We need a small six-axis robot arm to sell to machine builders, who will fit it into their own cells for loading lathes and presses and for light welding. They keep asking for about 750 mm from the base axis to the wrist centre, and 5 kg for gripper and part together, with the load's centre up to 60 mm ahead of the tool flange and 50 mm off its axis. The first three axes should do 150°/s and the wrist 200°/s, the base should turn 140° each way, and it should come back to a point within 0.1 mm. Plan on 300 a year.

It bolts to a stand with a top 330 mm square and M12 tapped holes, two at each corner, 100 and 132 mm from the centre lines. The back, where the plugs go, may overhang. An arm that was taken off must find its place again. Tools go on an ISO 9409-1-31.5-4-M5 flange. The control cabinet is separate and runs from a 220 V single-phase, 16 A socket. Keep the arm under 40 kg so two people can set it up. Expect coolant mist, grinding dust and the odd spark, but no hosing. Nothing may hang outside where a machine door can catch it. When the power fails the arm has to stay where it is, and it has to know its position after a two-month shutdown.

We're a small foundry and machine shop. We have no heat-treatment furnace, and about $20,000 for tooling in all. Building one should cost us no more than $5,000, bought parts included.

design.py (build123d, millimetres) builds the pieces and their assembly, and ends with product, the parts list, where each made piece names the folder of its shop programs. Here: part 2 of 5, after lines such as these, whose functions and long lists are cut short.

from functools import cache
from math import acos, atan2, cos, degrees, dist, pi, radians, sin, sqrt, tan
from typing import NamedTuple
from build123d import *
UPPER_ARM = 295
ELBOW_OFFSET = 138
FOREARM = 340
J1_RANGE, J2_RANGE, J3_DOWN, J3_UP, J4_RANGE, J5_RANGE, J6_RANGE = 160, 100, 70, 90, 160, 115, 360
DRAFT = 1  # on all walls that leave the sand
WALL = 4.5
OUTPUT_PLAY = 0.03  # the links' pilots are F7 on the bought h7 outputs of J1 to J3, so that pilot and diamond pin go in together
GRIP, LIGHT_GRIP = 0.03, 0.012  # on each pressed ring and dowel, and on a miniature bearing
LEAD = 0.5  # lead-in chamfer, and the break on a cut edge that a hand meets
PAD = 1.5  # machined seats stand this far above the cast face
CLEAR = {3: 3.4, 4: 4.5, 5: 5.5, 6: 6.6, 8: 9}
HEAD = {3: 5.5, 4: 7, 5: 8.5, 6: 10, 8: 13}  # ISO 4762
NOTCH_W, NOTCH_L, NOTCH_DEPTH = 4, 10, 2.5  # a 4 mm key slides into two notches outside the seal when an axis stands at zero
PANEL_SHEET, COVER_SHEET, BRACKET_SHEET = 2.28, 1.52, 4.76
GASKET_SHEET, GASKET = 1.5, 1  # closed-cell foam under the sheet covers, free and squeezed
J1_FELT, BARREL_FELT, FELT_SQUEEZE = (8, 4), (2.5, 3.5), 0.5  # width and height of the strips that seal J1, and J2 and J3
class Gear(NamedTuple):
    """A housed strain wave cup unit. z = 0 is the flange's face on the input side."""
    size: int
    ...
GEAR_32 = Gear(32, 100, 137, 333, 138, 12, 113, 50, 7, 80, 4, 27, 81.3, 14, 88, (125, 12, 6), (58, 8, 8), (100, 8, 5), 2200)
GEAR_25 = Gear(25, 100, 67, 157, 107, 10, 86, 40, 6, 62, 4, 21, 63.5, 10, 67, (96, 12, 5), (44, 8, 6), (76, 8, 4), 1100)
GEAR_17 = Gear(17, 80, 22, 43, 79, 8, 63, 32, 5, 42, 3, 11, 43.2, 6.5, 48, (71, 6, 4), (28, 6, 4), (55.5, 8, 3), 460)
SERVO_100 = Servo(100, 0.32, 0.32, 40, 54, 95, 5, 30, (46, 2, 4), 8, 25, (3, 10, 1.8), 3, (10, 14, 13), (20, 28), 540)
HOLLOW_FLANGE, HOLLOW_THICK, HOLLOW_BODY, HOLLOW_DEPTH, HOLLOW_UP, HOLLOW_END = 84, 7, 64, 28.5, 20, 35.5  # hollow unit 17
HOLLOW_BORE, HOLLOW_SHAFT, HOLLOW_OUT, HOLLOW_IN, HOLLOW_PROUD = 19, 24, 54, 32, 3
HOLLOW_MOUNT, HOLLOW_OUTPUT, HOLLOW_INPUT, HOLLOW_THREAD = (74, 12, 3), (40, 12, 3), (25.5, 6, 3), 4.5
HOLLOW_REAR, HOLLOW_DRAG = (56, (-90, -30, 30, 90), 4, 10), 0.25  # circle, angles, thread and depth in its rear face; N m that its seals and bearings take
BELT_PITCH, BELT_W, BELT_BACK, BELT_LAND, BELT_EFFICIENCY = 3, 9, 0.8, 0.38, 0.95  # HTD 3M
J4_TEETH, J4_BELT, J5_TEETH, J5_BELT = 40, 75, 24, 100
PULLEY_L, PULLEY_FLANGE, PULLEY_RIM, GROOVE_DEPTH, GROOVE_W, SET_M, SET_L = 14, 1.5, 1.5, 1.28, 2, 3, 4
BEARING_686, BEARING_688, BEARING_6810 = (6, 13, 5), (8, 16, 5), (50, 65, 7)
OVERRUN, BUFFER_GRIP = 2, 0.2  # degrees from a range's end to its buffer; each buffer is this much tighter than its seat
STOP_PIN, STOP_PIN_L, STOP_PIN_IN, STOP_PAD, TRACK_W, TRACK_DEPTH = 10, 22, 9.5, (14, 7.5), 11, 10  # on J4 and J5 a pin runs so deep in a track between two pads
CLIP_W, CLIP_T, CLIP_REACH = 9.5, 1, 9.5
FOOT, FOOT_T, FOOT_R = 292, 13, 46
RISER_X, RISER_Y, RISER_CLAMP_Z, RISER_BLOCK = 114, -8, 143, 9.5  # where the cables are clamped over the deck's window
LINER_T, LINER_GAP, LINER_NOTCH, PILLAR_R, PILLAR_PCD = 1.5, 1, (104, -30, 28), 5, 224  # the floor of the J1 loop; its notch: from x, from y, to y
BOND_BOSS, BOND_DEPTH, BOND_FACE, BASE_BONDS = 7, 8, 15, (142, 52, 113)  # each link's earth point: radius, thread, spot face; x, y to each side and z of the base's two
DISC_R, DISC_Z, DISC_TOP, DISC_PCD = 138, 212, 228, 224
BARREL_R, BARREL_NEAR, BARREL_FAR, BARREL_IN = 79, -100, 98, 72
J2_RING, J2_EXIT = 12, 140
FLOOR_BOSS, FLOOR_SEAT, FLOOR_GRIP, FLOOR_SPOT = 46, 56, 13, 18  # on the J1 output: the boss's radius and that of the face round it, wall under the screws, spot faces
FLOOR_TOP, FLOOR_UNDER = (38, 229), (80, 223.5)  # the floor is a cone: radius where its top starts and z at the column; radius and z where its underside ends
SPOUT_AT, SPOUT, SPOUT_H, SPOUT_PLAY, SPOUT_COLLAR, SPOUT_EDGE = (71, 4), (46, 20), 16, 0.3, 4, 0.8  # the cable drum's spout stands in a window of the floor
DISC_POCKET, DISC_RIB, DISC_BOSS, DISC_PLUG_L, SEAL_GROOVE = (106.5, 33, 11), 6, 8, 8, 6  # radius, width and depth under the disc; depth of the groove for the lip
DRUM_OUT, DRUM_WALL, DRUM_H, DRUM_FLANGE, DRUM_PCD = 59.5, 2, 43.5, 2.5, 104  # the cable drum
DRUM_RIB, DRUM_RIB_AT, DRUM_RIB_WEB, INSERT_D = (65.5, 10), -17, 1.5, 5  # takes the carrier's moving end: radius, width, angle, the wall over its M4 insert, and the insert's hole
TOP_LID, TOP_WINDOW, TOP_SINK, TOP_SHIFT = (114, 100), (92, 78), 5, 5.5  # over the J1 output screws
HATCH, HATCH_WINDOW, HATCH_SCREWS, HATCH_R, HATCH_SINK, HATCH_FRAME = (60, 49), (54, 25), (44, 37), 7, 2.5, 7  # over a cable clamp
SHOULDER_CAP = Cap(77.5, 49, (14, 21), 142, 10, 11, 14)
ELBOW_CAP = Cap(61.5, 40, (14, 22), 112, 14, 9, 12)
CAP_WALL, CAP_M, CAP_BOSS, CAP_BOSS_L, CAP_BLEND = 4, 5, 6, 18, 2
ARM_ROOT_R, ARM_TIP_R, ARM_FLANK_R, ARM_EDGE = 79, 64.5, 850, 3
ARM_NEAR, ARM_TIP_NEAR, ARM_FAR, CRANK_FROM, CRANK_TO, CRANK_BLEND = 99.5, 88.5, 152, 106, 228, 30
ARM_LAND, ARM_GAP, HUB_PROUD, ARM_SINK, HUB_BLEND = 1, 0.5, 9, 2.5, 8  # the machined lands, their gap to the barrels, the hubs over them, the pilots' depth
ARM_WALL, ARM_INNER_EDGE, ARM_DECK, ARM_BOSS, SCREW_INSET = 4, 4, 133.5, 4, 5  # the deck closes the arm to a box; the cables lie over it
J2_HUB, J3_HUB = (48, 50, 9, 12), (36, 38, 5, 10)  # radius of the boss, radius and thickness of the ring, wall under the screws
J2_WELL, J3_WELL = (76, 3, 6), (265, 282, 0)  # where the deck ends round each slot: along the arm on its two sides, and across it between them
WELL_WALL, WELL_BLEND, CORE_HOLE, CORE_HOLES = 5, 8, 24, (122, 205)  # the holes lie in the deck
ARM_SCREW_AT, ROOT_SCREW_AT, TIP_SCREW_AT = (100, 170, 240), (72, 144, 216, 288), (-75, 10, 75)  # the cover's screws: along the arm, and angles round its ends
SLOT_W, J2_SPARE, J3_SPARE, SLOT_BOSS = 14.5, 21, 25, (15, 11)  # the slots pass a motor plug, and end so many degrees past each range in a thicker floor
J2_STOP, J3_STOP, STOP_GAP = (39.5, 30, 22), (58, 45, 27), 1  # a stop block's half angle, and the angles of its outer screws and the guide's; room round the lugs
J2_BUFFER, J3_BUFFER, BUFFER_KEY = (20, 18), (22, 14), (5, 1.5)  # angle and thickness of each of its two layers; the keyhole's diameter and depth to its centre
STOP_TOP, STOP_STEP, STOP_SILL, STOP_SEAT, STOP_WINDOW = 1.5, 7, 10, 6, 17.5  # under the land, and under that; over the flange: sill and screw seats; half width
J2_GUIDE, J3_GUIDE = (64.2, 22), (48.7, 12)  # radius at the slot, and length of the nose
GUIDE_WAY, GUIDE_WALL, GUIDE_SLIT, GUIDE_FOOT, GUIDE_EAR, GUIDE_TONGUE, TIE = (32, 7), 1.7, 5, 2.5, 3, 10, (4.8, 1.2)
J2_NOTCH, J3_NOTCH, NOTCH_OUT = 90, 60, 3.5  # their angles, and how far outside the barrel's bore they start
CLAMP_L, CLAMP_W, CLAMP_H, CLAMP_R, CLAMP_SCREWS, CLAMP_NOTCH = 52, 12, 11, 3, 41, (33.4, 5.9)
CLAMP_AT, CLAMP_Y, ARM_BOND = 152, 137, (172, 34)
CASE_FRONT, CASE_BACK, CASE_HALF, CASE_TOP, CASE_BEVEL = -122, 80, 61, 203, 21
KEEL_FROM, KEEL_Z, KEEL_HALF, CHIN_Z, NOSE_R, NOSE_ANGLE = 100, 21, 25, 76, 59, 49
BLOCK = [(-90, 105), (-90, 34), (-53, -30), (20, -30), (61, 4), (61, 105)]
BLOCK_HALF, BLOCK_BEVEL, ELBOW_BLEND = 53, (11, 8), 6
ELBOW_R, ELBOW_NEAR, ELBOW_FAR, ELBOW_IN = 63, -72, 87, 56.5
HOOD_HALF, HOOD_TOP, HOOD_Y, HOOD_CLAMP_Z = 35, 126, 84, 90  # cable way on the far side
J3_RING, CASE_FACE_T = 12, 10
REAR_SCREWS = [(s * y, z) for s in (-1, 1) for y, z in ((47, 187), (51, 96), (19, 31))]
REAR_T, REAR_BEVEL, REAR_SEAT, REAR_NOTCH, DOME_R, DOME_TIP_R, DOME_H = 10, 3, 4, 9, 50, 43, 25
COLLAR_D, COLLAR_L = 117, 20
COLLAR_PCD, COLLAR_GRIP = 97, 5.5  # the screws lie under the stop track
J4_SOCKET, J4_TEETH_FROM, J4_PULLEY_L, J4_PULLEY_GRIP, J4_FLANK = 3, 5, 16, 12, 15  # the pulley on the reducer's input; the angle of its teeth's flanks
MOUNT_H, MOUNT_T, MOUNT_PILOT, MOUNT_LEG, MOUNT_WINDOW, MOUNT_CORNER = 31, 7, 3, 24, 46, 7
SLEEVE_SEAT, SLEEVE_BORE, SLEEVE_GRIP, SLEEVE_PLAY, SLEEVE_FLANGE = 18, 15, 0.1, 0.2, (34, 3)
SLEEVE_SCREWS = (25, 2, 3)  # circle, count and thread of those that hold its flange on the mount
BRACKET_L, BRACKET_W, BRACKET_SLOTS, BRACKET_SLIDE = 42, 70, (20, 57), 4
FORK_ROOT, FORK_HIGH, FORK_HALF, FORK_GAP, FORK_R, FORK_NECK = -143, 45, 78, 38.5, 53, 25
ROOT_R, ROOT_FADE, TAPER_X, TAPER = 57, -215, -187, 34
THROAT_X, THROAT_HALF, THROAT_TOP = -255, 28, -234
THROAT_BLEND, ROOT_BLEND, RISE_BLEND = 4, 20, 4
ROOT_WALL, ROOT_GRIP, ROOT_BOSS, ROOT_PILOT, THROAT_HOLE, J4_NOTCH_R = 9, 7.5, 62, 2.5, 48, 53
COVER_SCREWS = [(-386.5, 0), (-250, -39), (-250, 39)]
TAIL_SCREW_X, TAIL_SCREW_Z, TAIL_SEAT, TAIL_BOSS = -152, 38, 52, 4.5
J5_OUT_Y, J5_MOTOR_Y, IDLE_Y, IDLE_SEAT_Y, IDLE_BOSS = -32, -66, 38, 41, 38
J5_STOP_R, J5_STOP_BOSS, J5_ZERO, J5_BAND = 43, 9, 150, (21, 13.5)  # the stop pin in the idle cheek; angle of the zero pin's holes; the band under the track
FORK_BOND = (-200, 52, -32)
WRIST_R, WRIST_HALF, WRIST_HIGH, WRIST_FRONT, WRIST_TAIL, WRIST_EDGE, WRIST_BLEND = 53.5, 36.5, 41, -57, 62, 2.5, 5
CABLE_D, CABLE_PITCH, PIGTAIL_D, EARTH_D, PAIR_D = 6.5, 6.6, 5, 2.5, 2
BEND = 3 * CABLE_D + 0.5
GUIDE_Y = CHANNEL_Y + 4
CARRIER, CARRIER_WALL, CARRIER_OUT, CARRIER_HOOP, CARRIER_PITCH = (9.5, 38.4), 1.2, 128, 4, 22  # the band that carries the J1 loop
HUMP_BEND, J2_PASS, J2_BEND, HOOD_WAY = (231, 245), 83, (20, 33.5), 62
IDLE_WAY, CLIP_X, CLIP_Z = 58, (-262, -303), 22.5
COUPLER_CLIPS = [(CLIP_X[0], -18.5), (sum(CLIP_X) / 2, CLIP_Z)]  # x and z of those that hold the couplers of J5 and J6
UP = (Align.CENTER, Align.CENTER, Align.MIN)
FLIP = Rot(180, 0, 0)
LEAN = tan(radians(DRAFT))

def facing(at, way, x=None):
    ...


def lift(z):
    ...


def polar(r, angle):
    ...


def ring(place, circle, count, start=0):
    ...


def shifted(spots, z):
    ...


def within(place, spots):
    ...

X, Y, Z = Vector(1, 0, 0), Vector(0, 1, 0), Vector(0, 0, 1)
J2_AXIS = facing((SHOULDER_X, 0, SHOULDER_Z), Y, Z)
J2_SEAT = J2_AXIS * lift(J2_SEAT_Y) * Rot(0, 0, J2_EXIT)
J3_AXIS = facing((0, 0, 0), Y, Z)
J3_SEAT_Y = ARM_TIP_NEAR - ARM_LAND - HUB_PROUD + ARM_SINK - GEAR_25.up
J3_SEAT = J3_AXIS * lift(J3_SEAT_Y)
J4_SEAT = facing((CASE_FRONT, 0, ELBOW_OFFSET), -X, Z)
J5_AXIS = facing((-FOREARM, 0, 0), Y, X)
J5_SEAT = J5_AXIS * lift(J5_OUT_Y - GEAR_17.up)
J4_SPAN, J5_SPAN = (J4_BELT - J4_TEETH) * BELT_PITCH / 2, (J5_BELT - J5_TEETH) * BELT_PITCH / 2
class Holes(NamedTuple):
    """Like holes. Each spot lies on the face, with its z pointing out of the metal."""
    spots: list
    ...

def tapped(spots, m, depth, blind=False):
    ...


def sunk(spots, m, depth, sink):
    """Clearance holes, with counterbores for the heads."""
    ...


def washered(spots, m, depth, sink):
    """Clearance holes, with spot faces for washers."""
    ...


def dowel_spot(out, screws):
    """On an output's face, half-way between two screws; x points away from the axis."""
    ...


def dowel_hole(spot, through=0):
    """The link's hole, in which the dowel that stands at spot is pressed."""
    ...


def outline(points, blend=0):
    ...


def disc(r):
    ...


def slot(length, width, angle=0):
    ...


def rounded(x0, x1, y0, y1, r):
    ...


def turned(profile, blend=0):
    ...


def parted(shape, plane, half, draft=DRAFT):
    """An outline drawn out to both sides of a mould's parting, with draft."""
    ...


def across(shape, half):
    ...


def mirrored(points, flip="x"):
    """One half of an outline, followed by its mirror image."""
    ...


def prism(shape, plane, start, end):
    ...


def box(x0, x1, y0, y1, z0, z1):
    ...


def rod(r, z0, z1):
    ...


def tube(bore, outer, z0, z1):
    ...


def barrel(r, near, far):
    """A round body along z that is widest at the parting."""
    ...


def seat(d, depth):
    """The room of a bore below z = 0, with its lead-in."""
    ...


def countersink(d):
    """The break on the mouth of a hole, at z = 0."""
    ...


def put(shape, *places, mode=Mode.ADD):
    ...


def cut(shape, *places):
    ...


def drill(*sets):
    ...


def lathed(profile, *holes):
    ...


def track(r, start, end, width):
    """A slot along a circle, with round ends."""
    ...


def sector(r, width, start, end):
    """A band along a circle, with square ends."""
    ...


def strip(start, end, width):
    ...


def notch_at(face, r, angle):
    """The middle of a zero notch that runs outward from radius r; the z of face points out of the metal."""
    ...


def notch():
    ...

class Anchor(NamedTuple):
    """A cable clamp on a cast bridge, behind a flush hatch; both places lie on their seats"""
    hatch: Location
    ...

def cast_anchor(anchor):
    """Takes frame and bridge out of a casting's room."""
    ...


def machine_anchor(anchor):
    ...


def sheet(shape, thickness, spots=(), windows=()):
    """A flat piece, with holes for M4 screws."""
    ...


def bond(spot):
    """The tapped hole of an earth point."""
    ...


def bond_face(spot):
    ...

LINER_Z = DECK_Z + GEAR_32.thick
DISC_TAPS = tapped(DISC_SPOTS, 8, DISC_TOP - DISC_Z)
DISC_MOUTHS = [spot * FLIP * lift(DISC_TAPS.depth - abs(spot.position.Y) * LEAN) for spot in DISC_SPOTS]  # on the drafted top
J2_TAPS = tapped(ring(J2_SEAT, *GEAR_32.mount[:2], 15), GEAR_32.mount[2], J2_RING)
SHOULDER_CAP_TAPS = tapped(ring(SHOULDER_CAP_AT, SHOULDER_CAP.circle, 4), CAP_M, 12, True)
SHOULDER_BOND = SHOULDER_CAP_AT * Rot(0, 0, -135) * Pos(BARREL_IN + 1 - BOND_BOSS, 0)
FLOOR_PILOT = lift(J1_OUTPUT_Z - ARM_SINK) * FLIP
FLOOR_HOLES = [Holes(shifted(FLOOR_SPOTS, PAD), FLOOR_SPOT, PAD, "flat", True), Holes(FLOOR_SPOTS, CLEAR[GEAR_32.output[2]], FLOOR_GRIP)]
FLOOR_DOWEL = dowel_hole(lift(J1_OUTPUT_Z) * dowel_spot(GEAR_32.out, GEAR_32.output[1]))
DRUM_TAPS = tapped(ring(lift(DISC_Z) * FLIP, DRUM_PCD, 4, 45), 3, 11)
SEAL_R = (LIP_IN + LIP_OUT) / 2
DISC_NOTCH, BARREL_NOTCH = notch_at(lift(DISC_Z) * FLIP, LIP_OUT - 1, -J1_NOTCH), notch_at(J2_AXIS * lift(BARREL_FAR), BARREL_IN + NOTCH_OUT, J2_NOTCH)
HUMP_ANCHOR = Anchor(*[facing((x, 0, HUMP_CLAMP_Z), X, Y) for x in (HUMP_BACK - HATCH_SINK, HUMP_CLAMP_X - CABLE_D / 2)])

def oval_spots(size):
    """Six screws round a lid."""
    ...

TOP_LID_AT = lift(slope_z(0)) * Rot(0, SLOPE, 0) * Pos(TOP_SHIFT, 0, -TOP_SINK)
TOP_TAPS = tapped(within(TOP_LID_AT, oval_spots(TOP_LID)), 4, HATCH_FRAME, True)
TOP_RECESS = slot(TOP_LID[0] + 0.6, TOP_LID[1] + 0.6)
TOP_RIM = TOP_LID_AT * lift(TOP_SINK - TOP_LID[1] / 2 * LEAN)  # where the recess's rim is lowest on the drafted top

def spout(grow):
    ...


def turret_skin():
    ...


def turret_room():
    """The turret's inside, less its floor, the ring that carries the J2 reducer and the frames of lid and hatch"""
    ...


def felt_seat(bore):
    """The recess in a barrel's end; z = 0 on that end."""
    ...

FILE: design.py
def make_turret():
    with BuildPart() as turret:
        put(turret_skin())
        chamfer(turret.faces().sort_by(Axis.Z)[0].edges(), LEAD)
        cut(turret_room())
        put(rod(FLOOR_BOSS, FLOOR_PILOT.position.Z, DISC_Z))
        cut(seat(GEAR_32.out + OUTPUT_PLAY, ARM_SINK), FLOOR_PILOT)
        cut(tube(2 * SEAL_R - J1_FELT[0], 2 * SEAL_R + J1_FELT[0], DISC_Z, DISC_Z + SEAL_GROOVE))
        cut(prism(spout(0), Plane.XY, DISC_Z, FLOOR_TOP[1] + 1))
        cut(seat(GEAR_32.body, J2_RING), J2_SEAT)
        cut(felt_seat(BARREL_IN), J2_AXIS * lift(BARREL_FAR))
        cut(notch(), DISC_NOTCH, BARREL_NOTCH)
        cut(prism(TOP_RECESS, Plane.XY, 0, 2 * TOP_SINK), TOP_LID_AT)
        with BuildSketch(Plane(TOP_RIM).offset(-LEAD)):
            add(TOP_RECESS)
        extrude(amount=TOP_SINK, taper=-45, mode=Mode.SUBTRACT)
        cut(prism(slot(*TOP_WINDOW), Plane.XY, -HATCH_FRAME - 1, 0), TOP_LID_AT)
        machine_anchor(HUMP_ANCHOR)
        drill(DISC_TAPS, *FLOOR_HOLES, FLOOR_DOWEL, DRUM_TAPS, TOP_TAPS, J2_TAPS, SHOULDER_CAP_TAPS, bond(SHOULDER_BOND))
        cut(countersink(DISC_TAPS.d), *DISC_MOUTHS)
    return turret.part


def make_top_lid():
    return sheet(slot(*TOP_LID), COVER_SHEET, oval_spots(TOP_LID))


def make_top_gasket():
    return sheet(slot(*TOP_LID), GASKET_SHEET, oval_spots(TOP_LID), [slot(*TOP_WINDOW)])


LOOP_Z = LINER_Z + LINER_T + CARRIER_WALL + CABLE_D / 2 + 2 * CABLE_PITCH + 0.1  # the middle one of five cables
DRUM_AT, FROM_RIB = lift(DISC_Z) * Rot(0, 0, DRUM_RIB_AT), Rot(0, 0, -DRUM_RIB_AT)  # the drum's x points to its rib
DRUM_RIB_TAP = tapped([facing((DRUM_RIB[0], 0, LOOP_Z - DISC_Z), X)], 4, DRUM_RIB[0] - DRUM_OUT + DRUM_WALL)
DRUM_RIB_HOLE = Holes(DRUM_RIB_TAP.spots, INSERT_D, DRUM_RIB_TAP.depth + 1)


def spout_way():
    with BuildPart() as way:
        with BuildSketch(Plane.XY.offset(-DRUM_FLANGE)):
            add(FROM_RIB * spout(-SPOUT_PLAY - DRUM_WALL))
        extrude(amount=DRUM_FLANGE + SPOUT_H, taper=DRAFT / 2)
    return way.part


def make_cable_drum():  # hangs under the turret, z = 0 on its floor: the J1 loop winds on it, and the cables leave through its spout
    bore, inner, taper, half, insert = FLOOR_BOSS + 1, DRUM_OUT - DRUM_WALL, DRUM_H * LEAN / 2, DRUM_RIB[1] / 2, DISC_Z - LOOP_Z
    with BuildPart() as drum:
        put(turned([(bore, 0), (DRUM_OUT, 0), (DRUM_OUT, -DRUM_FLANGE), (DRUM_OUT - taper, -DRUM_H, 0.8), (inner + LEAD / 5, -DRUM_H, 0.3), (inner - taper, -DRUM_FLANGE), (bore, -DRUM_FLANGE)]))
        with BuildSketch(Plane.XY.offset(-DRUM_FLANGE)):
            add(rounded(inner + 0.5, DRUM_RIB[0], -half, half, 0))
        extrude(amount=DRUM_FLANGE - insert - INSERT_D / 2 - DRUM_WALL, taper=DRAFT / 2)
        put(prism(rounded(inner, DRUM_RIB[0], -half, half, 0), Plane.XY, -DRUM_FLANGE, 0))
        put(prism(spout(SPOUT_COLLAR), Plane.XY, -DRUM_FLANGE, 0), FROM_RIB)
        extrude(FROM_RIB * spout(-SPOUT_PLAY), SPOUT_H, taper=DRAFT / 2)
        cut(spout_way())
        fillet(drum.edges().group_by(Axis.Z)[-1], SPOUT_EDGE)
        with BuildSketch():  # the rib is hollow down to the insert
            add(rounded(DRUM_OUT, DRUM_RIB[0] - DRUM_WALL, DRUM_WALL - half, half - DRUM_WALL, 0.5))
        extrude(amount=INSERT_D / 2 + DRUM_RIB_WEB - insert, taper=DRAFT / 2, mode=Mode.SUBTRACT)
        drill(Holes(ring(FROM_RIB, DRUM_PCD, 4, 45), CLEAR[3], DRUM_FLANGE), DRUM_RIB_HOLE)
    return drum.part


def cap_holes(cap):
    return Holes(ring(FLIP, cap.circle, 4), CLEAR[CAP_M], cap.seat)


def cap_seats(cap):
    """Spot faces in the cast floors of the notches."""
    return Holes(ring(lift(cap.seat + PAD + CAP_BLEND), cap.circle, 4), cap.spot, PAD + CAP_BLEND, "flat", True)


def cap_form(cap, inset):
    r, top, (wide, high) = cap.radius - inset, cap.height - inset, cap.bevel
    knee = cap.height - high - inset * 0.3
    waist = r - knee * 2 * LEAN
    with BuildPart() as form:
        put(turned([(0, 0), (r, 0), (waist, knee), (waist - wide + 0.4 * inset, top), (0, top)]), Rot(0, 0, 45))
        fillet([e for e in form.edges().filter_by(GeomType.CIRCLE) if e.center().Z > 1], CAP_BLEND)
        if inset:  # the bosses under the notches
            notch = turned([(0, 0), (cap.notch + inset - 1, 0), (cap.notch + inset + 1, cap.height), (0, cap.height)])
        else:
            notch = turned([(0, cap.seat + PAD), (cap.notch - 1, cap.seat + PAD), (cap.notch + 1, cap.height + 3), (0, cap.height + 3)], CAP_BLEND)
        cut(notch, *[Rot(0, 0, a) * Pos((cap.circle + cap.notch - 6) / 2, 0) for a in range(0, 360, 90)])
    return form.part


def make_cap(cap):
    with BuildPart() as part:
        put(cap_form(cap, 0))
        cut(cap_form(cap, CAP_WALL))
        drill(cap_seats(cap), cap_holes(cap))
    return part.part


def make_shoulder_cap():
    return make_cap(SHOULDER_CAP)


def make_elbow_cap():
    return make_cap(ELBOW_CAP)


# ================================================================ upper arm
ARM_ROOT, ARM_TIP = facing((0, 0, 0), Y, Z), facing((0, 0, UPPER_ARM), Y, Z)
ARM_PLANE = Plane(ARM_ROOT)  # its x runs along the arm, its z toward the cover


class Hub(NamedTuple):
    """One end of the upper arm; angles are counted from the arm's length, about y."""
    axis: Location
    gear: Gear
    near: float  # the cast face
    barrel: float  # the barrel's radius at the parting
    bore: float  # its radius round the reducer
    boss: float
    ring: float
    rim: float
    wall: float
    exit: float  # where the cables come through at mid-travel
    travel: float  # to each side
    spare: float
    stop: tuple
    buffer: tuple
    guide: tuple
    zero: float  # the notch's angle

    @property
    def land(self):
        return self.near - ARM_LAND

    @property
    def land_r(self):
        return round(self.barrel - self.land * LEAN, 1)

    @property
    def face(self):
        return self.land - HUB_PROUD

    @property
    def floor(self):
        return self.face + ARM_SINK + self.wall

    @property
    def flange(self):
        """Where the stop block stands."""
        return self.face + ARM_SINK - self.gear.up + self.gear.thick

    def level(self, y):
        """A place on the axis that looks toward the reducer."""
        return self.axis * lift(y) * FLIP

    @property
    def holes(self):
        return washered(ring(self.axis * lift(self.floor + PAD), *self.gear.output[:2]), self.gear.output[2], self.wall + PAD, PAD)

    @property
    def dowel(self):
        return dowel_hole(self.axis * lift(self.face + ARM_SINK) * dowel_spot(self.gear.out, self.gear.output[1]))

    @property
    def notch(self):
        return notch_at(self.level(self.land), self.bore + NOTCH_OUT, -self.zero)

    @property
    def slot(self):
        """Its radius, and the angles of its ends."""
        return self.bore - SLOT_W / 2, self.exit - self.travel - self.spare, self.exit + self.travel + self.spare

    @property
    def band(self):
        """Radius and width of lug, stop block and buffers, between reducer and barrel."""
        inner, outer = self.gear.body / 2 + STOP_GAP, self.bore - STOP_GAP
        return (inner + outer) / 2, outer - inner

    @property
    def lug_ends(self):
        half = 180 - self.stop[0] - self.buffer[0] - self.travel - OVERRUN
        return self.exit + 180 - half, self.exit + 180 + half

    @property
    def lug_tip(self):
        """The lug passes over the heads of the reducer's screws."""
        return self.flange + self.gear.mount[2] + STOP_GAP

    @property
    def stop_top(self):
        return self.land - STOP_TOP - self.flange

    @property
    def stop_step(self):
        return self.stop_top - STOP_STEP

    def stop_pair(self, r, angle, z):
        return [Pos(*polar(r, s * angle), z) for s in (-1, 1)]

    @property
    def sill_holes(self):
        circle, count, m = self.gear.mount
        return sunk(self.stop_pair(circle / 2, 180 / count, self.stop_step), m, self.stop_step, self.stop_step - STOP_SEAT)

    @property
    def tower_holes(self):
        return sunk(self.stop_pair(self.gear.mount[0] / 2, self.stop[1], self.stop_top), self.gear.mount[2], self.stop_top, STOP_STEP)

    @property
    def guide_taps(self):
        return tapped(self.stop_pair(self.band[0] + 1, self.stop[2], self.stop_step), 3, 7, True)

    @property
    def keyholes(self):
        return Holes([Rot(0, 0, s * self.stop[0]) * Pos(self.band[0], -s * BUFFER_KEY[1], self.stop_top) for s in (-1, 1)], BUFFER_KEY[0], 2 * self.buffer[1], "flat", True)


HUBS = [Hub(ARM_ROOT, GEAR_32, ARM_NEAR, BARREL_R, BARREL_IN, *J2_HUB, J2_EXIT, J2_RANGE, J2_SPARE, J2_STOP, J2_BUFFER, J2_GUIDE, J2_NOTCH),
        Hub(ARM_TIP, GEAR_25, ARM_TIP_NEAR, ELBOW_R, ELBOW_IN, *J3_HUB, (J3_UP - J3_DOWN) / 2, (J3_UP + J3_DOWN) / 2, J3_SPARE, J3_STOP, J3_BUFFER, J3_GUIDE, J3_NOTCH)]
ARM_CLAMP = ARM_ROOT * Pos(CLAMP_AT, 0, CLAMP_Y) * Rot(0, 0, 90)
CLAMP_TAPS = tapped(ring(ARM_CLAMP, CLAMP_SCREWS, 2), 4, RISER_BLOCK)
ARM_BOND_AT = ARM_ROOT * Pos(*ARM_BOND, CLAMP_Y)
FLANK_Z = ((ARM_ROOT_R + ARM_FLANK_R) ** 2 - (ARM_TIP_R + ARM_FLANK_R) ** 2 + UPPER_ARM ** 2) / (2 * UPPER_ARM)
FLANK_X = sqrt((ARM_ROOT_R + ARM_FLANK_R) ** 2 - FLANK_Z ** 2)


def arm_half(z, inset=0):
    return FLANK_X - sqrt((ARM_FLANK_R + inset) ** 2 - (z - FLANK_Z) ** 2)


def arm_outline(inset):
    """Two round ends joined by hollow flanks."""
    ends = [(z0 + (FLANK_Z - z0) * f, FLANK_X * f) for z0, f in ((0, (ARM_ROOT_R - inset) / (ARM_ROOT_R + ARM_FLANK_R)), (UPPER_ARM, (ARM_TIP_R - inset) / (ARM_TIP_R + ARM_FLANK_R)))]
    (z0, x0), (z1, x1) = ends
    with BuildSketch() as shape:
        with BuildLine():
            ThreePointArc((z0, x0), (inset - ARM_ROOT_R, 0), (z0, -x0))
            ThreePointArc((z0, -x0), (FLANK_Z, -arm_half(FLANK_Z, inset)), (z1, -x1))
            ThreePointArc((z1, -x1), (UPPER_ARM + ARM_TIP_R - inset, 0), (z1, x1))
            ThreePointArc((z1, x1), (FLANK_Z, arm_half(FLANK_Z, inset)), (z0, x0))
        make_face()
    return shape.sketch


ARM_SCREWS = ([Pos(along, 0) * Pos(*polar(r - SCREW_INSET, angle)) for along, r, angles in ((0, ARM_ROOT_R, ROOT_SCREW_AT), (UPPER_ARM, ARM_TIP_R, TIP_SCREW_AT)) for angle in angles]
              + [Pos(along, s * arm_half(along, SCREW_INSET)) for along in ARM_SCREW_AT for s in (-1, 1)])
ARM_TAPS = tapped(within(ARM_ROOT * lift(ARM_FAR), ARM_SCREWS), 4, 7, True)


def arm_form(inset):
    with BuildPart() as form:
        with BuildSketch(ARM_PLANE.offset(ARM_FAR)):
            add(arm_outline(inset))
        extrude(amount=ARM_TIP_NEAR - 1 - ARM_FAR, taper=DRAFT)
        crank = [(ARM_NEAR + inset, -UPPER_ARM), (ARM_NEAR + inset, CRANK_FROM), (ARM_TIP_NEAR + inset, CRANK_TO), (ARM_TIP_NEAR + inset, 2 * UPPER_ARM), (0, 2 * UPPER_ARM), (0, -UPPER_ARM)]
        cut(prism(outline(crank, CRANK_BLEND), Plane.YZ, -FOOT, FOOT))
        floor = [e for e in form.edges() if max(v.Y for v in e.vertices()) < ARM_NEAR + inset + 0.1 and e.geom_type != GeomType.LINE]
        fillet(floor, ARM_INNER_EDGE if inset else ARM_EDGE)
    return form.part


def arm_well(hub, well, grow):
    """The part of the arm that stays open round a cable slot, with walls so thick."""
    (left, right, between), end = well, hub.axis.position.Z
    out = 1 if end else -1
    with BuildSketch() as shape:
        add(outline([(left, FOOT), (left, between), (right, between), (right, -FOOT), (end + out * FOOT, -FOOT), (end + out * FOOT, FOOT)], WELL_BLEND))
        if grow:
            offset(amount=grow)
        add(Pos(end, 0) * disc(hub.ring), mode=Mode.ADD if grow else Mode.SUBTRACT)
    return prism(shape.sketch, ARM_PLANE, ARM_TIP_NEAR, ARM_DECK)


@cache
def arm_room():
    """The cable channel over the deck, the wells round the two slots, and the closed cell between the hubs"""
    inside, wells = arm_form(ARM_WALL), list(zip(HUBS, (J2_WELL, J3_WELL)))
    with BuildPart() as room:
        put(inside)
        cut(prism(arm_outline(0), ARM_PLANE, ARM_DECK - ARM_WALL, ARM_DECK))
        for hub, well in wells:
            cut(arm_well(hub, well, WELL_WALL))
            put(arm_well(hub, well, 0) & inside)
            cut(rod(SLOT_BOSS[0], hub.near, hub.near + SLOT_BOSS[1]), *[hub.axis * Pos(*polar(hub.slot[0], end)) for end in hub.slot[1:]])
            put(turned([(0, hub.floor + PAD), (hub.ring - hub.rim - 1, hub.floor + PAD), (hub.ring - hub.rim, ARM_DECK), (0, ARM_DECK)]), hub.axis)
        put(rod(CORE_HOLE / 2, ARM_DECK - ARM_WALL, ARM_DECK), *[ARM_ROOT * Pos(along, 0) for along in CORE_HOLES])
        cut(prism(slot(CLAMP_L, CLAMP_W - 1), Plane.XY, -RISER_BLOCK, 0), ARM_CLAMP)
        cut(rod(BOND_BOSS, -2 * BOND_BOSS, 0), ARM_BOND_AT)
        cut(rod(ARM_BOSS, ARM_DECK - ARM_FAR, 0), *ARM_TAPS.spots)
    return room.part


def hub_outline(hub, grow=0):
    """The boss on the reducer's output, with the foot of the stop lug."""
    with BuildSketch() as shape:
        Circle(hub.boss)
        add(sector((hub.boss + hub.bore) / 2 - STOP_GAP, hub.bore - hub.boss, *hub.lug_ends))
        fillet(shape.vertices().sort_by_distance((0, 0, 0))[:2], HUB_BLEND)
        if grow:
            offset(amount=grow)
    return shape.sketch


def lug_outline(hub):
    return sector(*hub.band, *hub.lug_ends)


def make_upper_arm():
    with BuildPart() as arm:
        put(arm_form(0))
        for hub in HUBS:  # land, boss and stop lug are machined all over
            put(rod(hub.land_r, hub.land, hub.near + ARM_EDGE), hub.axis)
            put(prism(hub_outline(hub), Plane(hub.axis), hub.face, hub.land))
            put(prism(lug_outline(hub), Plane(hub.axis), hub.lug_tip, hub.face))
        cut(arm_room())
        for hub in HUBS:
            cut(seat(hub.gear.out + OUTPUT_PLAY, ARM_SINK), hub.level(hub.face))
            cut(prism(track(*hub.slot, SLOT_W), Plane(hub.axis), hub.land, hub.near + SLOT_BOSS[1]))  # cable way
            cut(notch(), hub.notch)
            drill(*hub.holes, hub.dowel)
        drill(ARM_TAPS, CLAMP_TAPS, bond(ARM_BOND_AT))
    return arm.part


def make_channel_cover():  # only shuts the cable channel, and carries no load
    with BuildPart() as plate:
        put(sheet(arm_outline(LEAD), COVER_SHEET, ARM_SCREWS))
        chamfer(plate.faces().sort_by(Axis.Z)[-1].outer_wire().edges(), LEAD)
    return plate.part


def make_channel_gasket():
    return sheet(arm_outline(LEAD), GASKET_SHEET, ARM_SCREWS, [arm_outline(2 * SCREW_INSET)])


def stop_block_outline(hub):
    return sector(*hub.band, -hub.stop[0], hub.stop[0])


def stop_shelf(hub):
    """Half the width of the step on which the guide stands."""
    return round(hub.guide_taps.spots[1].position.Y + GUIDE_EAR + 1)


def make_stop_block(hub):  # stands on the reducer's flange; its ends hold the buffers, and the cables pass through its window into the guide
    with BuildPart() as block:
        put(prism(stop_block_outline(hub), Plane.XY, 0, hub.stop_top))
        cut(box(0, hub.bore, -stop_shelf(hub), stop_shelf(hub), hub.stop_step, hub.stop_top))
        cut(box(0, hub.bore, -STOP_WINDOW, STOP_WINDOW, STOP_SILL, hub.stop_step))
        drill(*hub.sill_holes, *hub.tower_holes, hub.guide_taps, hub.keyholes)
    return block.part


def make_j2_stop_block():
    return make_stop_block(HUBS[0])


def make_j3_stop_block():
    return make_stop_block(HUBS[1])


def make_buffer(hub):  # one layer, in its place on the block's end; its key is pushed down into the keyhole
    with BuildPart() as buffer:
        with BuildSketch():
            add(sector(*hub.band, 0, hub.buffer[0]))
            with Locations((hub.band[0], -BUFFER_KEY[1])):
                Circle((BUFFER_KEY[0] + BUFFER_GRIP) / 2)
        extrude(amount=hub.buffer[1] / 2, both=True)
    return buffer.part


def make_j2_buffer():
    return make_buffer(HUBS[0])


def make_j3_buffer():
    return make_buffer(HUBS[1])


def guide_section(grow):
    return slot(GUIDE_WAY[0] + 2 * grow, GUIDE_WAY[1] + 2 * grow, 90)


def guide_tip(hub):
    """The end of the nose, with its z along the cables and its x toward the cover; the guide's z = 0 lies on the stop block's step."""
    way, nose = hub.guide
    return facing((way - BEND - nose, 0, GUIDE_Y - hub.flange - hub.stop_step), -X, Z)


def guide_sweep(hub, section):
    way, tip = hub.guide[0], guide_tip(hub).position
    with BuildPart() as solid:
        with BuildLine() as path:
            FilletPolyline((way, 0, 0), (way, 0, tip.Z), tip, radius=BEND)
        with BuildSketch():
            add(Pos(way, 0) * section)
        sweep(path=path.line)
    return solid.part


def make_cable_guide(hub):  # leads the cables through the arm's slot and over the hub; they are pressed in through its slit and tied to its tongue
    ears = [(spot.position.X, spot.position.Y) for spot in hub.guide_taps.spots]
    with BuildPart() as guide:
        put(guide_sweep(hub, guide_section(GUIDE_WALL)))
        for x, y in ears:
            put(prism(strip((x, y), (hub.guide[0], y / abs(y) * GUIDE_WAY[0] / 2), 2 * GUIDE_EAR), Plane.XY, 0, GUIDE_FOOT))
        cut(guide_sweep(hub, guide_section(0) + rounded(0, GUIDE_WAY[1], -GUIDE_SLIT / 2, GUIDE_SLIT / 2, 0)))
        cut(box(0, GUIDE_WAY[1], -GUIDE_WAY[0], GUIDE_WAY[0], -GUIDE_TONGUE, 0), guide_tip(hub))
        fillet([e for e in guide.faces().sort_by(Axis.X)[0].edges() if e.length > 2 * GUIDE_WALL], 0.7)
        drill(Holes([Pos(x, y, GUIDE_FOOT) for x, y in ears], CLEAR[3], GUIDE_FOOT))
    return guide.part


def make_j2_guide():
    return make_cable_guide(HUBS[0])


def make_j3_guide():
    return make_cable_guide(HUBS[1])


CLAMP_HOLES = Holes(ring(FLIP, CLAMP_SCREWS, 2), CLEAR[4], CLAMP_H)


def make_cable_clamp():
    with BuildPart() as clamp:
        with BuildSketch():
            RectangleRounded(CLAMP_L, CLAMP_W, CLAMP_R)
        extrude(amount=CLAMP_H)
        Box(CLAMP_NOTCH[0], CLAMP_W, CLAMP_NOTCH[1], align=UP, mode=Mode.SUBTRACT)
        drill(CLAMP_HOLES)
    return clamp.part


# ================================================================ elbow housing
J3_TAPS = tapped(ring(J3_SEAT, *GEAR_25.mount[:2], 15), GEAR_25.mount[2], J3_RING)
ELBOW_CAP_AT = J3_AXIS * lift(ELBOW_NEAR) * FLIP
ELBOW_CAP_TAPS = tapped(ring(ELBOW_CAP_AT, ELBOW_CAP.circle, 4), CAP_M, 12, True)

J4_TAPS = tapped(ring(J4_SEAT, *HOLLOW_MOUNT[:2]), HOLLOW_MOUNT[2], CASE_FACE_T)
COLLAR_TAPS = tapped(ring(J4_SEAT, COLLAR_PCD, 4, 45), 4, CASE_FACE_T)
REAR = facing((CASE_BACK, 0, 0), X, Y)
REAR_TAPS = tapped([REAR * Pos(*p) for p in REAR_SCREWS], 4, 10, True)
HOOD_ANCHOR = Anchor(*[facing((0, y, HOOD_CLAMP_Z), Y, X) for y in (HOOD_Y - HATCH_SINK, HOOD_WAY - CABLE_D / 2)])
ELBOW_NOTCH = notch_at(J3_AXIS * lift(ELBOW_FAR), ELBOW_IN + NOTCH_OUT, J3_NOTCH)
ELBOW_BOND = ELBOW_CAP_AT * Rot(0, 0, -45) * Pos(ELBOW_IN + 1 - BOND_BOSS, 0)


def case_section(inset, crown=0):
    """The elbow box seen from behind: chamfered above, keeled below."""
    keel = (CASE_HALF - KEEL_HALF) / (KEEL_FROM - KEEL_Z)
    side = [(KEEL_HALF - crown * keel, KEEL_Z - crown), (CASE_HALF, KEEL_FROM), (CASE_HALF, CASE_TOP - CASE_BEVEL), (CASE_HALF - CASE_BEVEL - crown, CASE_TOP + crown)]
    with BuildSketch() as shape:
        add(outline(mirrored(side)))
        if inset:
            offset(amount=-inset, kind=Kind.INTERSECTION)
        fillet(shape.vertices(), 4)
    return shape.sketch


def case_box(inset, front, back):
    reach = 4 * NOSE_R
    nose = NOSE_R - inset / cos(radians(NOSE_ANGLE))
    side = [(-FOOT, CHIN_Z + inset), (BLOCK[0][0] + 20, CHIN_Z + inset), (-KEEL_Z, KEEL_Z + inset), (FOOT, KEEL_Z + inset), (FOOT, CASE_TOP - inset), (-FOOT, CASE_TOP - inset)]
    with BuildPart() as case:
        put(prism(case_section(inset, 1), Plane.YZ, front, back))
        put(across(outline(side), CASE_HALF + 1), mode=Mode.INTERSECT)
        put(turned([(0, 9), (nose - 9 * tan(radians(NOSE_ANGLE)), 9), (nose + reach * tan(radians(NOSE_ANGLE)), -reach), (0, -reach)]), J4_SEAT, mode=Mode.INTERSECT)
    return case.part


def case_block(inset):
    """The chamfered block between the box and the J3 barrel."""
    half = BLOCK_HALF - BLOCK_BEVEL[1] - inset / 2
    with BuildSketch() as side:
        add(outline(BLOCK))
        if inset:
            offset(amount=-inset, kind=Kind.INTERSECTION)
    with BuildPart() as block:
        put(across(side.sketch, half))
        for face in block.faces().filter_by(Plane.XZ):
            extrude(face, amount=BLOCK_HALF - inset - half, taper=Vector(BLOCK_BEVEL).get_angle(Y))
    return block.part


def case_hood(inset):
    with BuildPart() as hood:
        with BuildSketch(Plane.XZ):
            add(rounded(inset - HOOD_HALF, HOOD_HALF - inset, 0, HOOD_TOP - inset, 9 - inset))
        extrude(amount=inset - HOOD_Y, taper=DRAFT)
    return hood.part


@cache
def elbow_skin():
    with BuildPart() as case:
        put(case_box(0, CASE_FRONT, CASE_BACK))
        put(case_block(0))
        put(case_hood(0))
        put(barrel(ELBOW_R, ELBOW_NEAR, ELBOW_FAR), J3_AXIS)
        near = case.edges().filter_by_position(Axis.Y, -BLOCK_HALF - 0.1, BLOCK_BEVEL[1] - BLOCK_HALF - 1)
        fillet([e for e in near if all(abs(dist((p.X, p.Z), (0, 0)) - ELBOW_R) < 1.5 for p in (e @ 0, e @ 0.5, e @ 1))], ELBOW_BLEND)
    return case.part


@cache
def elbow_room():
    """The housing's inside, less the J3 ring, the cable anchor and the screw bosses"""
    with BuildPart() as room:
        put(case_box(WALL, CASE_FRONT + CASE_FACE_T, CASE_BACK))
        put(case_block(WALL))
        put(case_hood(WALL))
        put(rod(ELBOW_IN, ELBOW_NEAR, ELBOW_FAR), J3_AXIS)
        cut(turned([(GEAR_25.body / 2, -J3_RING), (ELBOW_R - 2, -J3_RING), (ELBOW_R - 2, BLOCK_HALF - J3_SEAT_Y), (ELBOW_IN, BLOCK_HALF - J3_SEAT_Y), (ELBOW_IN, -PAD),
                    (GEAR_25.flange / 2, -PAD), (GEAR_25.flange / 2, 0), (GEAR_25.body / 2, 0)]), J3_SEAT)
        put(rod(HOLLOW_BODY / 2, -CASE_FACE_T - 1, 0), J4_SEAT)
        cut(rod(CAP_BOSS, -CAP_BOSS_L, 0), *ELBOW_CAP_TAPS.spots)
        cut(rod(CAP_BOSS, -CAP_BOSS_L, 0), *REAR_TAPS.spots)
        cut(rod(BOND_BOSS, -2 * BOND_BOSS, 0), ELBOW_BOND)
        cast_anchor(HOOD_ANCHOR)
    return room.part


def make_elbow_housing():
    with BuildPart() as case:
        put(elbow_skin())
        cut(elbow_room())
        cut(seat(GEAR_25.body, J3_RING), J3_SEAT)
        cut(seat(HOLLOW_BODY, CASE_FACE_T), J4_SEAT)
        cut(felt_seat(ELBOW_IN), J3_AXIS * lift(ELBOW_FAR))
        cut(notch(), ELBOW_NOTCH)
        machine_anchor(HOOD_ANCHOR)
        drill(J3_TAPS, ELBOW_CAP_TAPS, J4_TAPS, COLLAR_TAPS, REAR_TAPS, bond(ELBOW_BOND))
    return case.part


REAR_HOLES = sunk([Pos(*p, REAR_T) for p in REAR_SCREWS], 4, REAR_T, REAR_T - REAR_SEAT)
REAR_NOTCHES = [Pos(y, z, REAR_T) * Rot(0, 0, degrees(atan2(1 if z > ELBOW_OFFSET else -0.5, y / abs(y)))) for y, z in REAR_SCREWS if z > CHIN_Z]  # the four upper heads lie open to the side


def rear_notch():
    return strip((0, 0), (REAR_NOTCH + 2, 0), REAR_NOTCH)


def rear_cover_form(inset):
    top, dome = REAR_T - inset, DOME_H - inset
    with BuildPart() as form:
        with BuildSketch():
            add(case_section(inset + 0.4))
        extrude(amount=top, taper=3)
        chamfer(form.faces().sort_by(Axis.Z)[-1].edges(), REAR_BEVEL - inset / 2)
        put(turned([(0, 1), (DOME_R - inset, 1), (DOME_R - inset - 0.5, top), (DOME_TIP_R - inset, dome, 2), (0, dome)]), Pos(0, ELBOW_OFFSET))
        if inset:
            cut(turned([(0, 0), (CAP_BOSS + 1, 0), (CAP_BOSS + 2, REAR_T), (0, REAR_T)]), *[Pos(*p) for p in REAR_SCREWS])
    return form.part


def make_rear_cover():
    with BuildPart() as cover:
        put(rear_cover_form(0))
        cut(rear_cover_form(CAP_WALL))
        cut(prism(rear_notch(), Plane.XY, REAR_SEAT - REAR_T, 0), *REAR_NOTCHES)
        drill(*REAR_HOLES)
    return cover.part


class Track(NamedTuple):
    """The stop pin's track in a face, with a pad at each end. The pads' pockets are wider than the track, and the next link's face shuts them"""
    face: Location
    r: float
    travel: float

    @property
    def end(self):
        return self.travel + OVERRUN + degrees((STOP_PIN + STOP_PAD[1]) / 2 / self.r)

    @property
    def pads(self):
        return [self.face * Rot(0, 0, s * self.end) * Pos(self.r, 0) for s in (-1, 1)]

    def way(self, width=TRACK_W):
        end = self.end - degrees((TRACK_W - STOP_PAD[1] + 1) / 2 / self.r)
        return track(self.r, -end, end, width)


def cut_track(stop):
    cut(prism(stop.way(), Plane.XY, -TRACK_DEPTH, 0), stop.face)
    cut(prism(slot(*STOP_PAD), Plane.XY, -TRACK_DEPTH, 0), *stop.pads)


def make_stop_pad():
    return sheet(slot(STOP_PAD[0] + BUFFER_GRIP, STOP_PAD[1] + BUFFER_GRIP), TRACK_DEPTH)


COLLAR_HEADS = (HOLLOW_MOUNT[0] + HEAD[3]) / 2 + 0.5, HOLLOW_THICK + 4  # the room for the reducer's screws
COLLAR_PROFILE = [(HOLLOW_FLANGE / 2 + 0.05, 0, LEAD), (COLLAR_D / 2, 0, LEAD), (COLLAR_D / 2, COLLAR_L, LEAD), (HOLLOW_BODY / 2 + 0.5, COLLAR_L, LEAD),
                  (HOLLOW_BODY / 2 + 0.5, COLLAR_HEADS[1]), COLLAR_HEADS, (COLLAR_HEADS[0], HOLLOW_THICK + LEAD), (HOLLOW_FLANGE / 2 + 0.05, HOLLOW_THICK + LEAD)]
J4_TRACK = Track(lift(COLLAR_L), COLLAR_PCD / 2, J4_RANGE)
COLLAR_NOTCH = notch_at(lift(COLLAR_L), J4_NOTCH_R, 180)
COLLAR_HOLES = sunk(ring(lift(COLLAR_L), COLLAR_PCD, 4, 45), 4, COLLAR_L, COLLAR_L - COLLAR_GRIP)


def make_collar():
    with BuildPart() as collar:
        put(turned(COLLAR_PROFILE))
        cut_track(J4_TRACK)
        cut(notch(), COLLAR_NOTCH)
        drill(*COLLAR_HOLES)
    return collar.part


def pitch_r(teeth):
    return teeth * BELT_PITCH / (2 * pi)


# The J4 pulley is screwed straight to the reducer's input; z = 0 on that face. The belt slides on over its open end
J4_PULLEY_AT = J4_SEAT * lift(-HOLLOW_END) * FLIP
J4_TIP_R = pitch_r(J4_TEETH) - BELT_LAND
J4_PULLEY_PROFILE = [(HOLLOW_IN / 2, -J4_SOCKET, LEAD), (J4_TIP_R + PULLEY_RIM, -J4_SOCKET, LEAD), (J4_TIP_R + PULLEY_RIM, J4_PULLEY_L), (HOLLOW_IN / 2, J4_PULLEY_L),
                     (HOLLOW_IN / 2, J4_PULLEY_GRIP), (HOLLOW_BORE / 2, J4_PULLEY_GRIP), (HOLLOW_BORE / 2, 0), (HOLLOW_IN / 2, 0)]
J4_PULLEY_HOLES = Holes(ring(lift(J4_PULLEY_GRIP), *HOLLOW_INPUT[:2]), CLEAR[3], J4_PULLEY_GRIP)
J4_GAPS = [Rot(0, 0, 360 * (k + 0.5) / J4_TEETH) * Pos(J4_TIP_R - GROOVE_DEPTH + GROOVE_W / 2, 0, J4_PULLEY_L) for k in range(J4_TEETH)]
J4_GROOVES = Holes(J4_GAPS, GROOVE_W, J4_PULLEY_L - J4_TEETH_FROM, "flat", True)


def tooth_gap():
    """A round root, and two flanks that open toward +x."""
    with BuildSketch() as gap:
        Circle(GROOVE_W / 2)
        add(outline([(0, 0), polar(GROOVE_W / 2, -90 - J4_FLANK), Vector(polar(GROOVE_W / 2, -90 - J4_FLANK)) + polar(GROOVE_W, -J4_FLANK),
                     Vector(polar(GROOVE_W / 2, 90 + J4_FLANK)) + polar(GROOVE_W, J4_FLANK), polar(GROOVE_W / 2, 90 + J4_FLANK)]))
    return gap.sketch


def make_j4_pulley():
    with BuildPart() as pulley:
        put(turned(J4_PULLEY_PROFILE))
        cut(tube(2 * J4_TIP_R, MOUNT_WINDOW, J4_TEETH_FROM, J4_PULLEY_L))
        cut(prism(tooth_gap(), Plane.XY, -J4_GROOVES.depth, 0), *J4_GAPS)
        drill(J4_PULLEY_HOLES)
    return pulley.part


BRACKET_SCREWS = [(sx * BRACKET_SLOTS[0] / 2, sy * BRACKET_SLOTS[1] / 2) for sx in (-1, 1) for sy in (-1, 1)]
BRACKET_TAPS = tapped(ring(lift(BRACKET_SHEET), *SERVO_100.mount[:2], 45), SERVO_100.mount[2], BRACKET_SHEET)

# The mount arches over that pulley and carries the J4 motor and the cable sleeve; z = 0 on the reducer's rear face
MOUNT_AT = J4_SEAT * lift(-HOLLOW_DEPTH) * FLIP
MOUNT_R, MOUNT_END = BRACKET_W / 2, J4_SPAN + BRACKET_L / 2 - 3
MOUNT_SPOTS = [Pos(*polar(HOLLOW_REAR[0] / 2, angle)) for angle in HOLLOW_REAR[1]]
MOUNT_HOLES = Holes(within(lift(MOUNT_H), MOUNT_SPOTS), CLEAR[HOLLOW_REAR[2]], MOUNT_H)
MOUNT_BORE = Holes([lift(MOUNT_H)], SLEEVE_SEAT, MOUNT_T, "ream")
SLEEVE_TAPS = tapped(ring(lift(MOUNT_H), *SLEEVE_SCREWS[:2], 90), SLEEVE_SCREWS[2], MOUNT_T)
MOUNT_TAPS = tapped([Pos(-J4_SPAN, 0, MOUNT_H) * Pos(*p) for p in BRACKET_SCREWS], 4, MOUNT_T)
J4_MOTOR_ON = Pos(-J4_SPAN, 0, MOUNT_H + BRACKET_SHEET) * FLIP


def arch(r, length):
    """A half round about the origin, with straight sides toward -x."""
    with BuildSketch() as shape:
        Circle(r)
        Rectangle(length, 2 * r, align=(Align.MAX, Align.CENTER))
    return shape.sketch


def mount_outline():
    with BuildSketch() as shape:
        add(arch(MOUNT_R, MOUNT_END))
        add(rounded(-2 * MOUNT_END, MOUNT_WINDOW / 2 - J4_SPAN, -MOUNT_WINDOW / 2, MOUNT_WINDOW / 2, MOUNT_CORNER), mode=Mode.SUBTRACT)
        fillet(shape.vertices().group_by(Axis.X)[0], 3)
    return shape.sketch


def make_j4_mount():
    with BuildPart() as mount:
        put(prism(mount_outline(), Plane.XY, -MOUNT_PILOT, MOUNT_H))
        cut(prism(arch(MOUNT_WINDOW / 2, MOUNT_END), Plane.XY, -MOUNT_PILOT, MOUNT_H - MOUNT_T))
        cut(box(-MOUNT_END, -MOUNT_LEG, -MOUNT_R, MOUNT_R, -MOUNT_PILOT, MOUNT_H - MOUNT_T))
        cut(seat(HOLLOW_BODY, MOUNT_PILOT), lift(-MOUNT_PILOT) * FLIP)
        drill(MOUNT_HOLES, MOUNT_BORE, SLEEVE_TAPS, MOUNT_TAPS)
    return mount.part


def bracket_blank():
    with BuildSketch() as blank:
        RectangleRounded(BRACKET_L + 2, BRACKET_W, 5)
        Circle(SERVO_100.pilot / 2 + 0.1, mode=Mode.SUBTRACT)
        with Locations(*BRACKET_SCREWS):
            SlotCenterToCenter(BRACKET_SLIDE, CLEAR[4], mode=Mode.SUBTRACT)
    return blank.sketch


def make_motor_bracket():  # slides along x to tension the belt
    with BuildPart() as bracket:
        extrude(bracket_blank(), amount=BRACKET_SHEET)
        drill(BRACKET_TAPS)
    return bracket.part


SLEEVE_L, SLEEVE_R = MOUNT_H + HOLLOW_DEPTH + HOLLOW_UP + ROOT_GRIP + LEAD, (SLEEVE_SEAT - SLEEVE_PLAY) / 2
SLEEVE_PROFILE = [(SLEEVE_BORE / 2, -SLEEVE_L, LEAD), (SLEEVE_R, -SLEEVE_L, LEAD), (SLEEVE_R, -MOUNT_T - 1), ((SLEEVE_SEAT + SLEEVE_GRIP) / 2, -MOUNT_T), ((SLEEVE_SEAT + SLEEVE_GRIP) / 2, 0),
                  (SLEEVE_FLANGE[0] / 2, 0), (SLEEVE_FLANGE[0] / 2, SLEEVE_FLANGE[1], LEAD), (SLEEVE_BORE / 2, SLEEVE_FLANGE[1], 2)]
SLEEVE_HOLES = Holes(shifted(SLEEVE_TAPS.spots, SLEEVE_FLANGE[1] - MOUNT_H), CLEAR[SLEEVE_TAPS.d], SLEEVE_FLANGE[1])


def make_j4_sleeve():  # stands still in the spinning input: pressed into the mount and screwed to it, its far end runs in the forearm
    return lathed(SLEEVE_PROFILE, SLEEVE_HOLES)


# ================================================================ forearm
ROOT = facing((CASE_FRONT - HOLLOW_UP, 0, 0), X, Z)  # on the J4 output face
ROOT_HOLES = Holes(ring(ROOT, *HOLLOW_OUTPUT[:2]), CLEAR[3], ROOT_GRIP)
ROOT_BORE = Holes([ROOT * lift(-2)], SLEEVE_SEAT, ROOT_GRIP - 2, "ream")
ROOT_DOWEL = dowel_hole(ROOT * FLIP * dowel_spot(HOLLOW_OUT, HOLLOW_OUTPUT[1]))
ROOT_NOTCH = notch_at(facing((FORK_ROOT, 0, 0), X, Z), J4_NOTCH_R - 2, 180)
ROOT_PIN_OUT = STOP_PIN_IN + CASE_FRONT - COLLAR_L - FORK_ROOT
ROOT_STOP = Holes([facing((FORK_ROOT, 0, COLLAR_PCD / 2), X)], STOP_PIN - GRIP, STOP_PIN_L - ROOT_PIN_OUT, "ream", True)
THROAT = Holes([facing((THROAT_X - 1, 0, 0), -X)], THROAT_HOLE, CASE_FRONT - HOLLOW_UP - ROOT_GRIP - THROAT_X + 1, "flat", True)
J5_FLANGE = J5_SEAT * lift(GEAR_17.thick) * FLIP
J5_TAPS = tapped(ring(J5_FLANGE, *GEAR_17.mount[:2], 30), GEAR_17.mount[2], 10, True)
J5_MOTOR = facing((J5_SPAN - FOREARM, J5_MOTOR_Y, 0), -Y, X)
J5_MOTOR_TAPS = tapped([J5_MOTOR * Pos(*p) for p in BRACKET_SCREWS], 4, 10)
CLIP_TAPS = tapped([facing((x, IDLE_WAY - CABLE_D / 2 - CLIP_T, z), Y, Z if z > 0 else -Z) for x, z in [(x, CLIP_Z) for x in CLIP_X] + COUPLER_CLIPS], 3, 9, True)
IDLE_TOP = IDLE_SEAT_Y + BEARING_6810[2]
J5_STOP_Y = WRIST_HALF - STOP_PIN_IN + STOP_PIN_L
J5_STOP_AT = J5_AXIS * Pos(J5_STOP_R, 0, J5_STOP_Y)
J5_STOP = Holes([J5_STOP_AT], STOP_PIN - GRIP, J5_STOP_Y - FORK_GAP, "ream")
FORK_BOND_AT = facing(FORK_BOND, Y, X)
ZERO_SPOT = Pos(*polar(J5_STOP_R, J5_ZERO))  # a 4 mm pin goes through cheek and wrist when J5 stands at zero
CHEEK_ZERO = Holes([J5_AXIS * ZERO_SPOT * lift(FORK_GAP + WALL + 1)], NOTCH_W, WALL + 1, "ream")
SIDES = [facing((-FOREARM, -FORK_HALF, 0), -Y, X), facing((-FOREARM, FORK_HALF, 0), Y, X)]
COVER_SPOTS = [Pos(x + FOREARM, z) for x, z in COVER_SCREWS]
TAIL_SPOTS = [Pos(TAIL_SCREW_X + FOREARM, s * TAIL_SCREW_Z, TAIL_SEAT - FORK_HALF) for s in (-1, 1)]
SIDE_TAPS = [tapped(within(side, COVER_SPOTS + TAIL_SPOTS), 3, 9, True) for side in SIDES]
TAIL_POCKETS = [Holes(shifted(within(side, TAIL_SPOTS), 8), 2 * TAIL_BOSS + 1, 8, "flat", True) for side in SIDES]


def keyhole(r, half, end, neck):
    """A circle about the wrist axis with a strip toward the elbow."""
    with BuildSketch() as shape:
        Circle(r)
        Rectangle(end, 2 * half, align=(Align.MIN, Align.CENTER))
        fillet([v for v in shape.vertices() if 0 < v.X < r and abs(v.Y) > 1], neck)
    return shape.sketch


def fork_gap(grow):
    """The room between the cheeks, with its sloping throat."""
    run = (THROAT_TOP - THROAT_X) / (FORK_HIGH - THROAT_HALF)
    top = [(THROAT_X + grow + THROAT_HALF * LEAN, THROAT_HALF - grow / 2), (THROAT_X + grow + run * (FORK_R + 2 - THROAT_HALF + grow / 2), FORK_R + 2), (-2 * FOREARM, FORK_R + 2)]
    with BuildPart() as gap:
        put(parted(rounded(-2 * FOREARM, FORK_ROOT, -FORK_GAP - grow, FORK_GAP + grow, 0), Plane.XY, FORK_R + 1, -DRAFT))
        put(prism(outline([(THROAT_X + grow, 0), *top, *[(x, -z) for x, z in top[::-1]]]), Plane.XZ, -FORK_HALF, FORK_HALF), mode=Mode.INTERSECT)
        corners = [e for e in gap.edges().filter_by_position(Axis.X, THROAT_X, FORK_ROOT) if abs(e.center().Y) > FORK_GAP and 1 < abs(e.center().Z) < FORK_R]
        fillet(corners, THROAT_BLEND + grow)
    return gap.part


@cache
def fork_skin():
    slope, wide = tan(radians(TAPER)), FORK_HALF + 8
    plan = [(-2 * FOREARM, wide), (TAPER_X - 8 / slope, wide), (FORK_ROOT + 20, FORK_HALF - (FORK_ROOT + 20 - TAPER_X) * slope)]
    with BuildPart() as fork:
        put(prism(Pos(-FOREARM, 0) * keyhole(FORK_R, FORK_HIGH, FOREARM + FORK_ROOT, FORK_NECK), Plane.XZ, -FORK_HALF, FORK_HALF))
        put(turned([(0, 0), (ROOT_R, 0), (ROOT_R, -4), (FORK_HIGH - 1, ROOT_FADE - FORK_ROOT), (0, ROOT_FADE - FORK_ROOT)]), facing((FORK_ROOT, 0, 0), X, Y))
        put(parted(outline(mirrored(plan, "y")), Plane.XY, ROOT_R + 1), mode=Mode.INTERSECT)
        cut(fork_gap(0))
        root = fork.edges().filter_by_position(Axis.X, ROOT_FADE, FORK_ROOT - 1).filter_by_position(Axis.Y, -FORK_GAP, FORK_GAP)
        fillet([e for e in root if abs(abs(e.center().Z) - FORK_HIGH) < 0.1], ROOT_BLEND)
    return fork.part


@cache
def fork_room():
    """The belt side, the cable side and the motor room between them"""
    wall = FORK_ROOT - ROOT_WALL
    with BuildPart() as room:
        put(prism(Pos(-FOREARM, 0) * keyhole(FORK_R - WALL, FORK_HIGH - WALL, FOREARM + wall - 9, FORK_NECK + WALL), Plane.XZ, -FORK_HALF, FORK_HALF))
        put(prism(rounded(wall - 20, wall, 6 - TAIL_SCREW_Z, TAIL_SCREW_Z - 6, 3), Plane.XZ, -FORK_HALF, FORK_HALF))
        put(turned([(0, -ROOT_WALL - 9), (ROOT_R - 8, -ROOT_WALL - 9), (FORK_HIGH - 6, ROOT_FADE - FORK_ROOT), (0, ROOT_FADE - FORK_ROOT)]), facing((FORK_ROOT, 0, 0), X, Y))
        cut(fork_gap(WALL))
        depth = -J5_OUT_Y + GEAR_17.up - GEAR_17.thick - FORK_GAP
        cut(rod(GEAR_17.flange / 2 + 0.5, -depth, 0), J5_FLANGE)
        cut(rod(IDLE_BOSS, FORK_GAP, IDLE_TOP), J5_AXIS)
        for side in (-1, 1):
            z = side * BRACKET_SLOTS[1] / 2
            cut(prism(rounded(-BRACKET_SLOTS[0] + 2, BRACKET_SLOTS[0] - 2, z - side * 6, side * FORK_HIGH, 3), Plane(J5_MOTOR), -J5_MOTOR_TAPS.depth, -PAD))
            cut(prism(Pos(0, z) * slot(BRACKET_SLOTS[0] + 11, 11), Plane(J5_MOTOR), -PAD, 0))
        cut(rod(TAIL_BOSS, FORK_GAP + 2 - CLIP_TAPS.spots[0].position.Y, 0), *CLIP_TAPS.spots)
        cut(rod(J5_STOP_BOSS, FORK_GAP + 2 - J5_STOP_Y, 0), J5_STOP_AT)
        cut(rod(BOND_BOSS, -PAD, PAD), FORK_BOND_AT)
        cut(prism(strip((0, 0), (0, 2 * BOND_BOSS), 2 * BOND_BOSS), Plane.XY, -2 * BOND_BOSS, -PAD), FORK_BOND_AT)
        cut(rod(TAIL_BOSS, -14, 0), *[side * spot for side in SIDES for spot in COVER_SPOTS])
    return room.part


def make_forearm():
    with BuildPart() as fork:
        put(fork_skin())
        cut(fork_room())
        put(rod(ROOT_BOSS / 2, -2, ROOT_PILOT), ROOT)
        cut(seat(HOLLOW_OUT, ROOT_PILOT), ROOT * lift(ROOT_PILOT))
        cut(rod(HOLLOW_SHAFT / 2 + 3, -2, 0), ROOT)
        cut(seat(GEAR_17.body, FORK_HALF - FORK_GAP), J5_FLANGE)
        cut(seat(BEARING_6810[1] - GRIP, BEARING_6810[2]), J5_AXIS * lift(IDLE_TOP))
        cut(rod(GEAR_17.body / 2, 0, IDLE_SEAT_Y), J5_AXIS)  # the bearing's shoulder, bored in line with the reducer's seat
        cut(notch(), ROOT_NOTCH)
        drill(THROAT, ROOT_HOLES, ROOT_BORE, ROOT_DOWEL, ROOT_STOP, J5_TAPS, J5_MOTOR_TAPS, CLIP_TAPS, J5_STOP, CHEEK_ZERO, *TAIL_POCKETS, *SIDE_TAPS,
              bond_face(FORK_BOND_AT), bond(FORK_BOND_AT))
    return fork.part
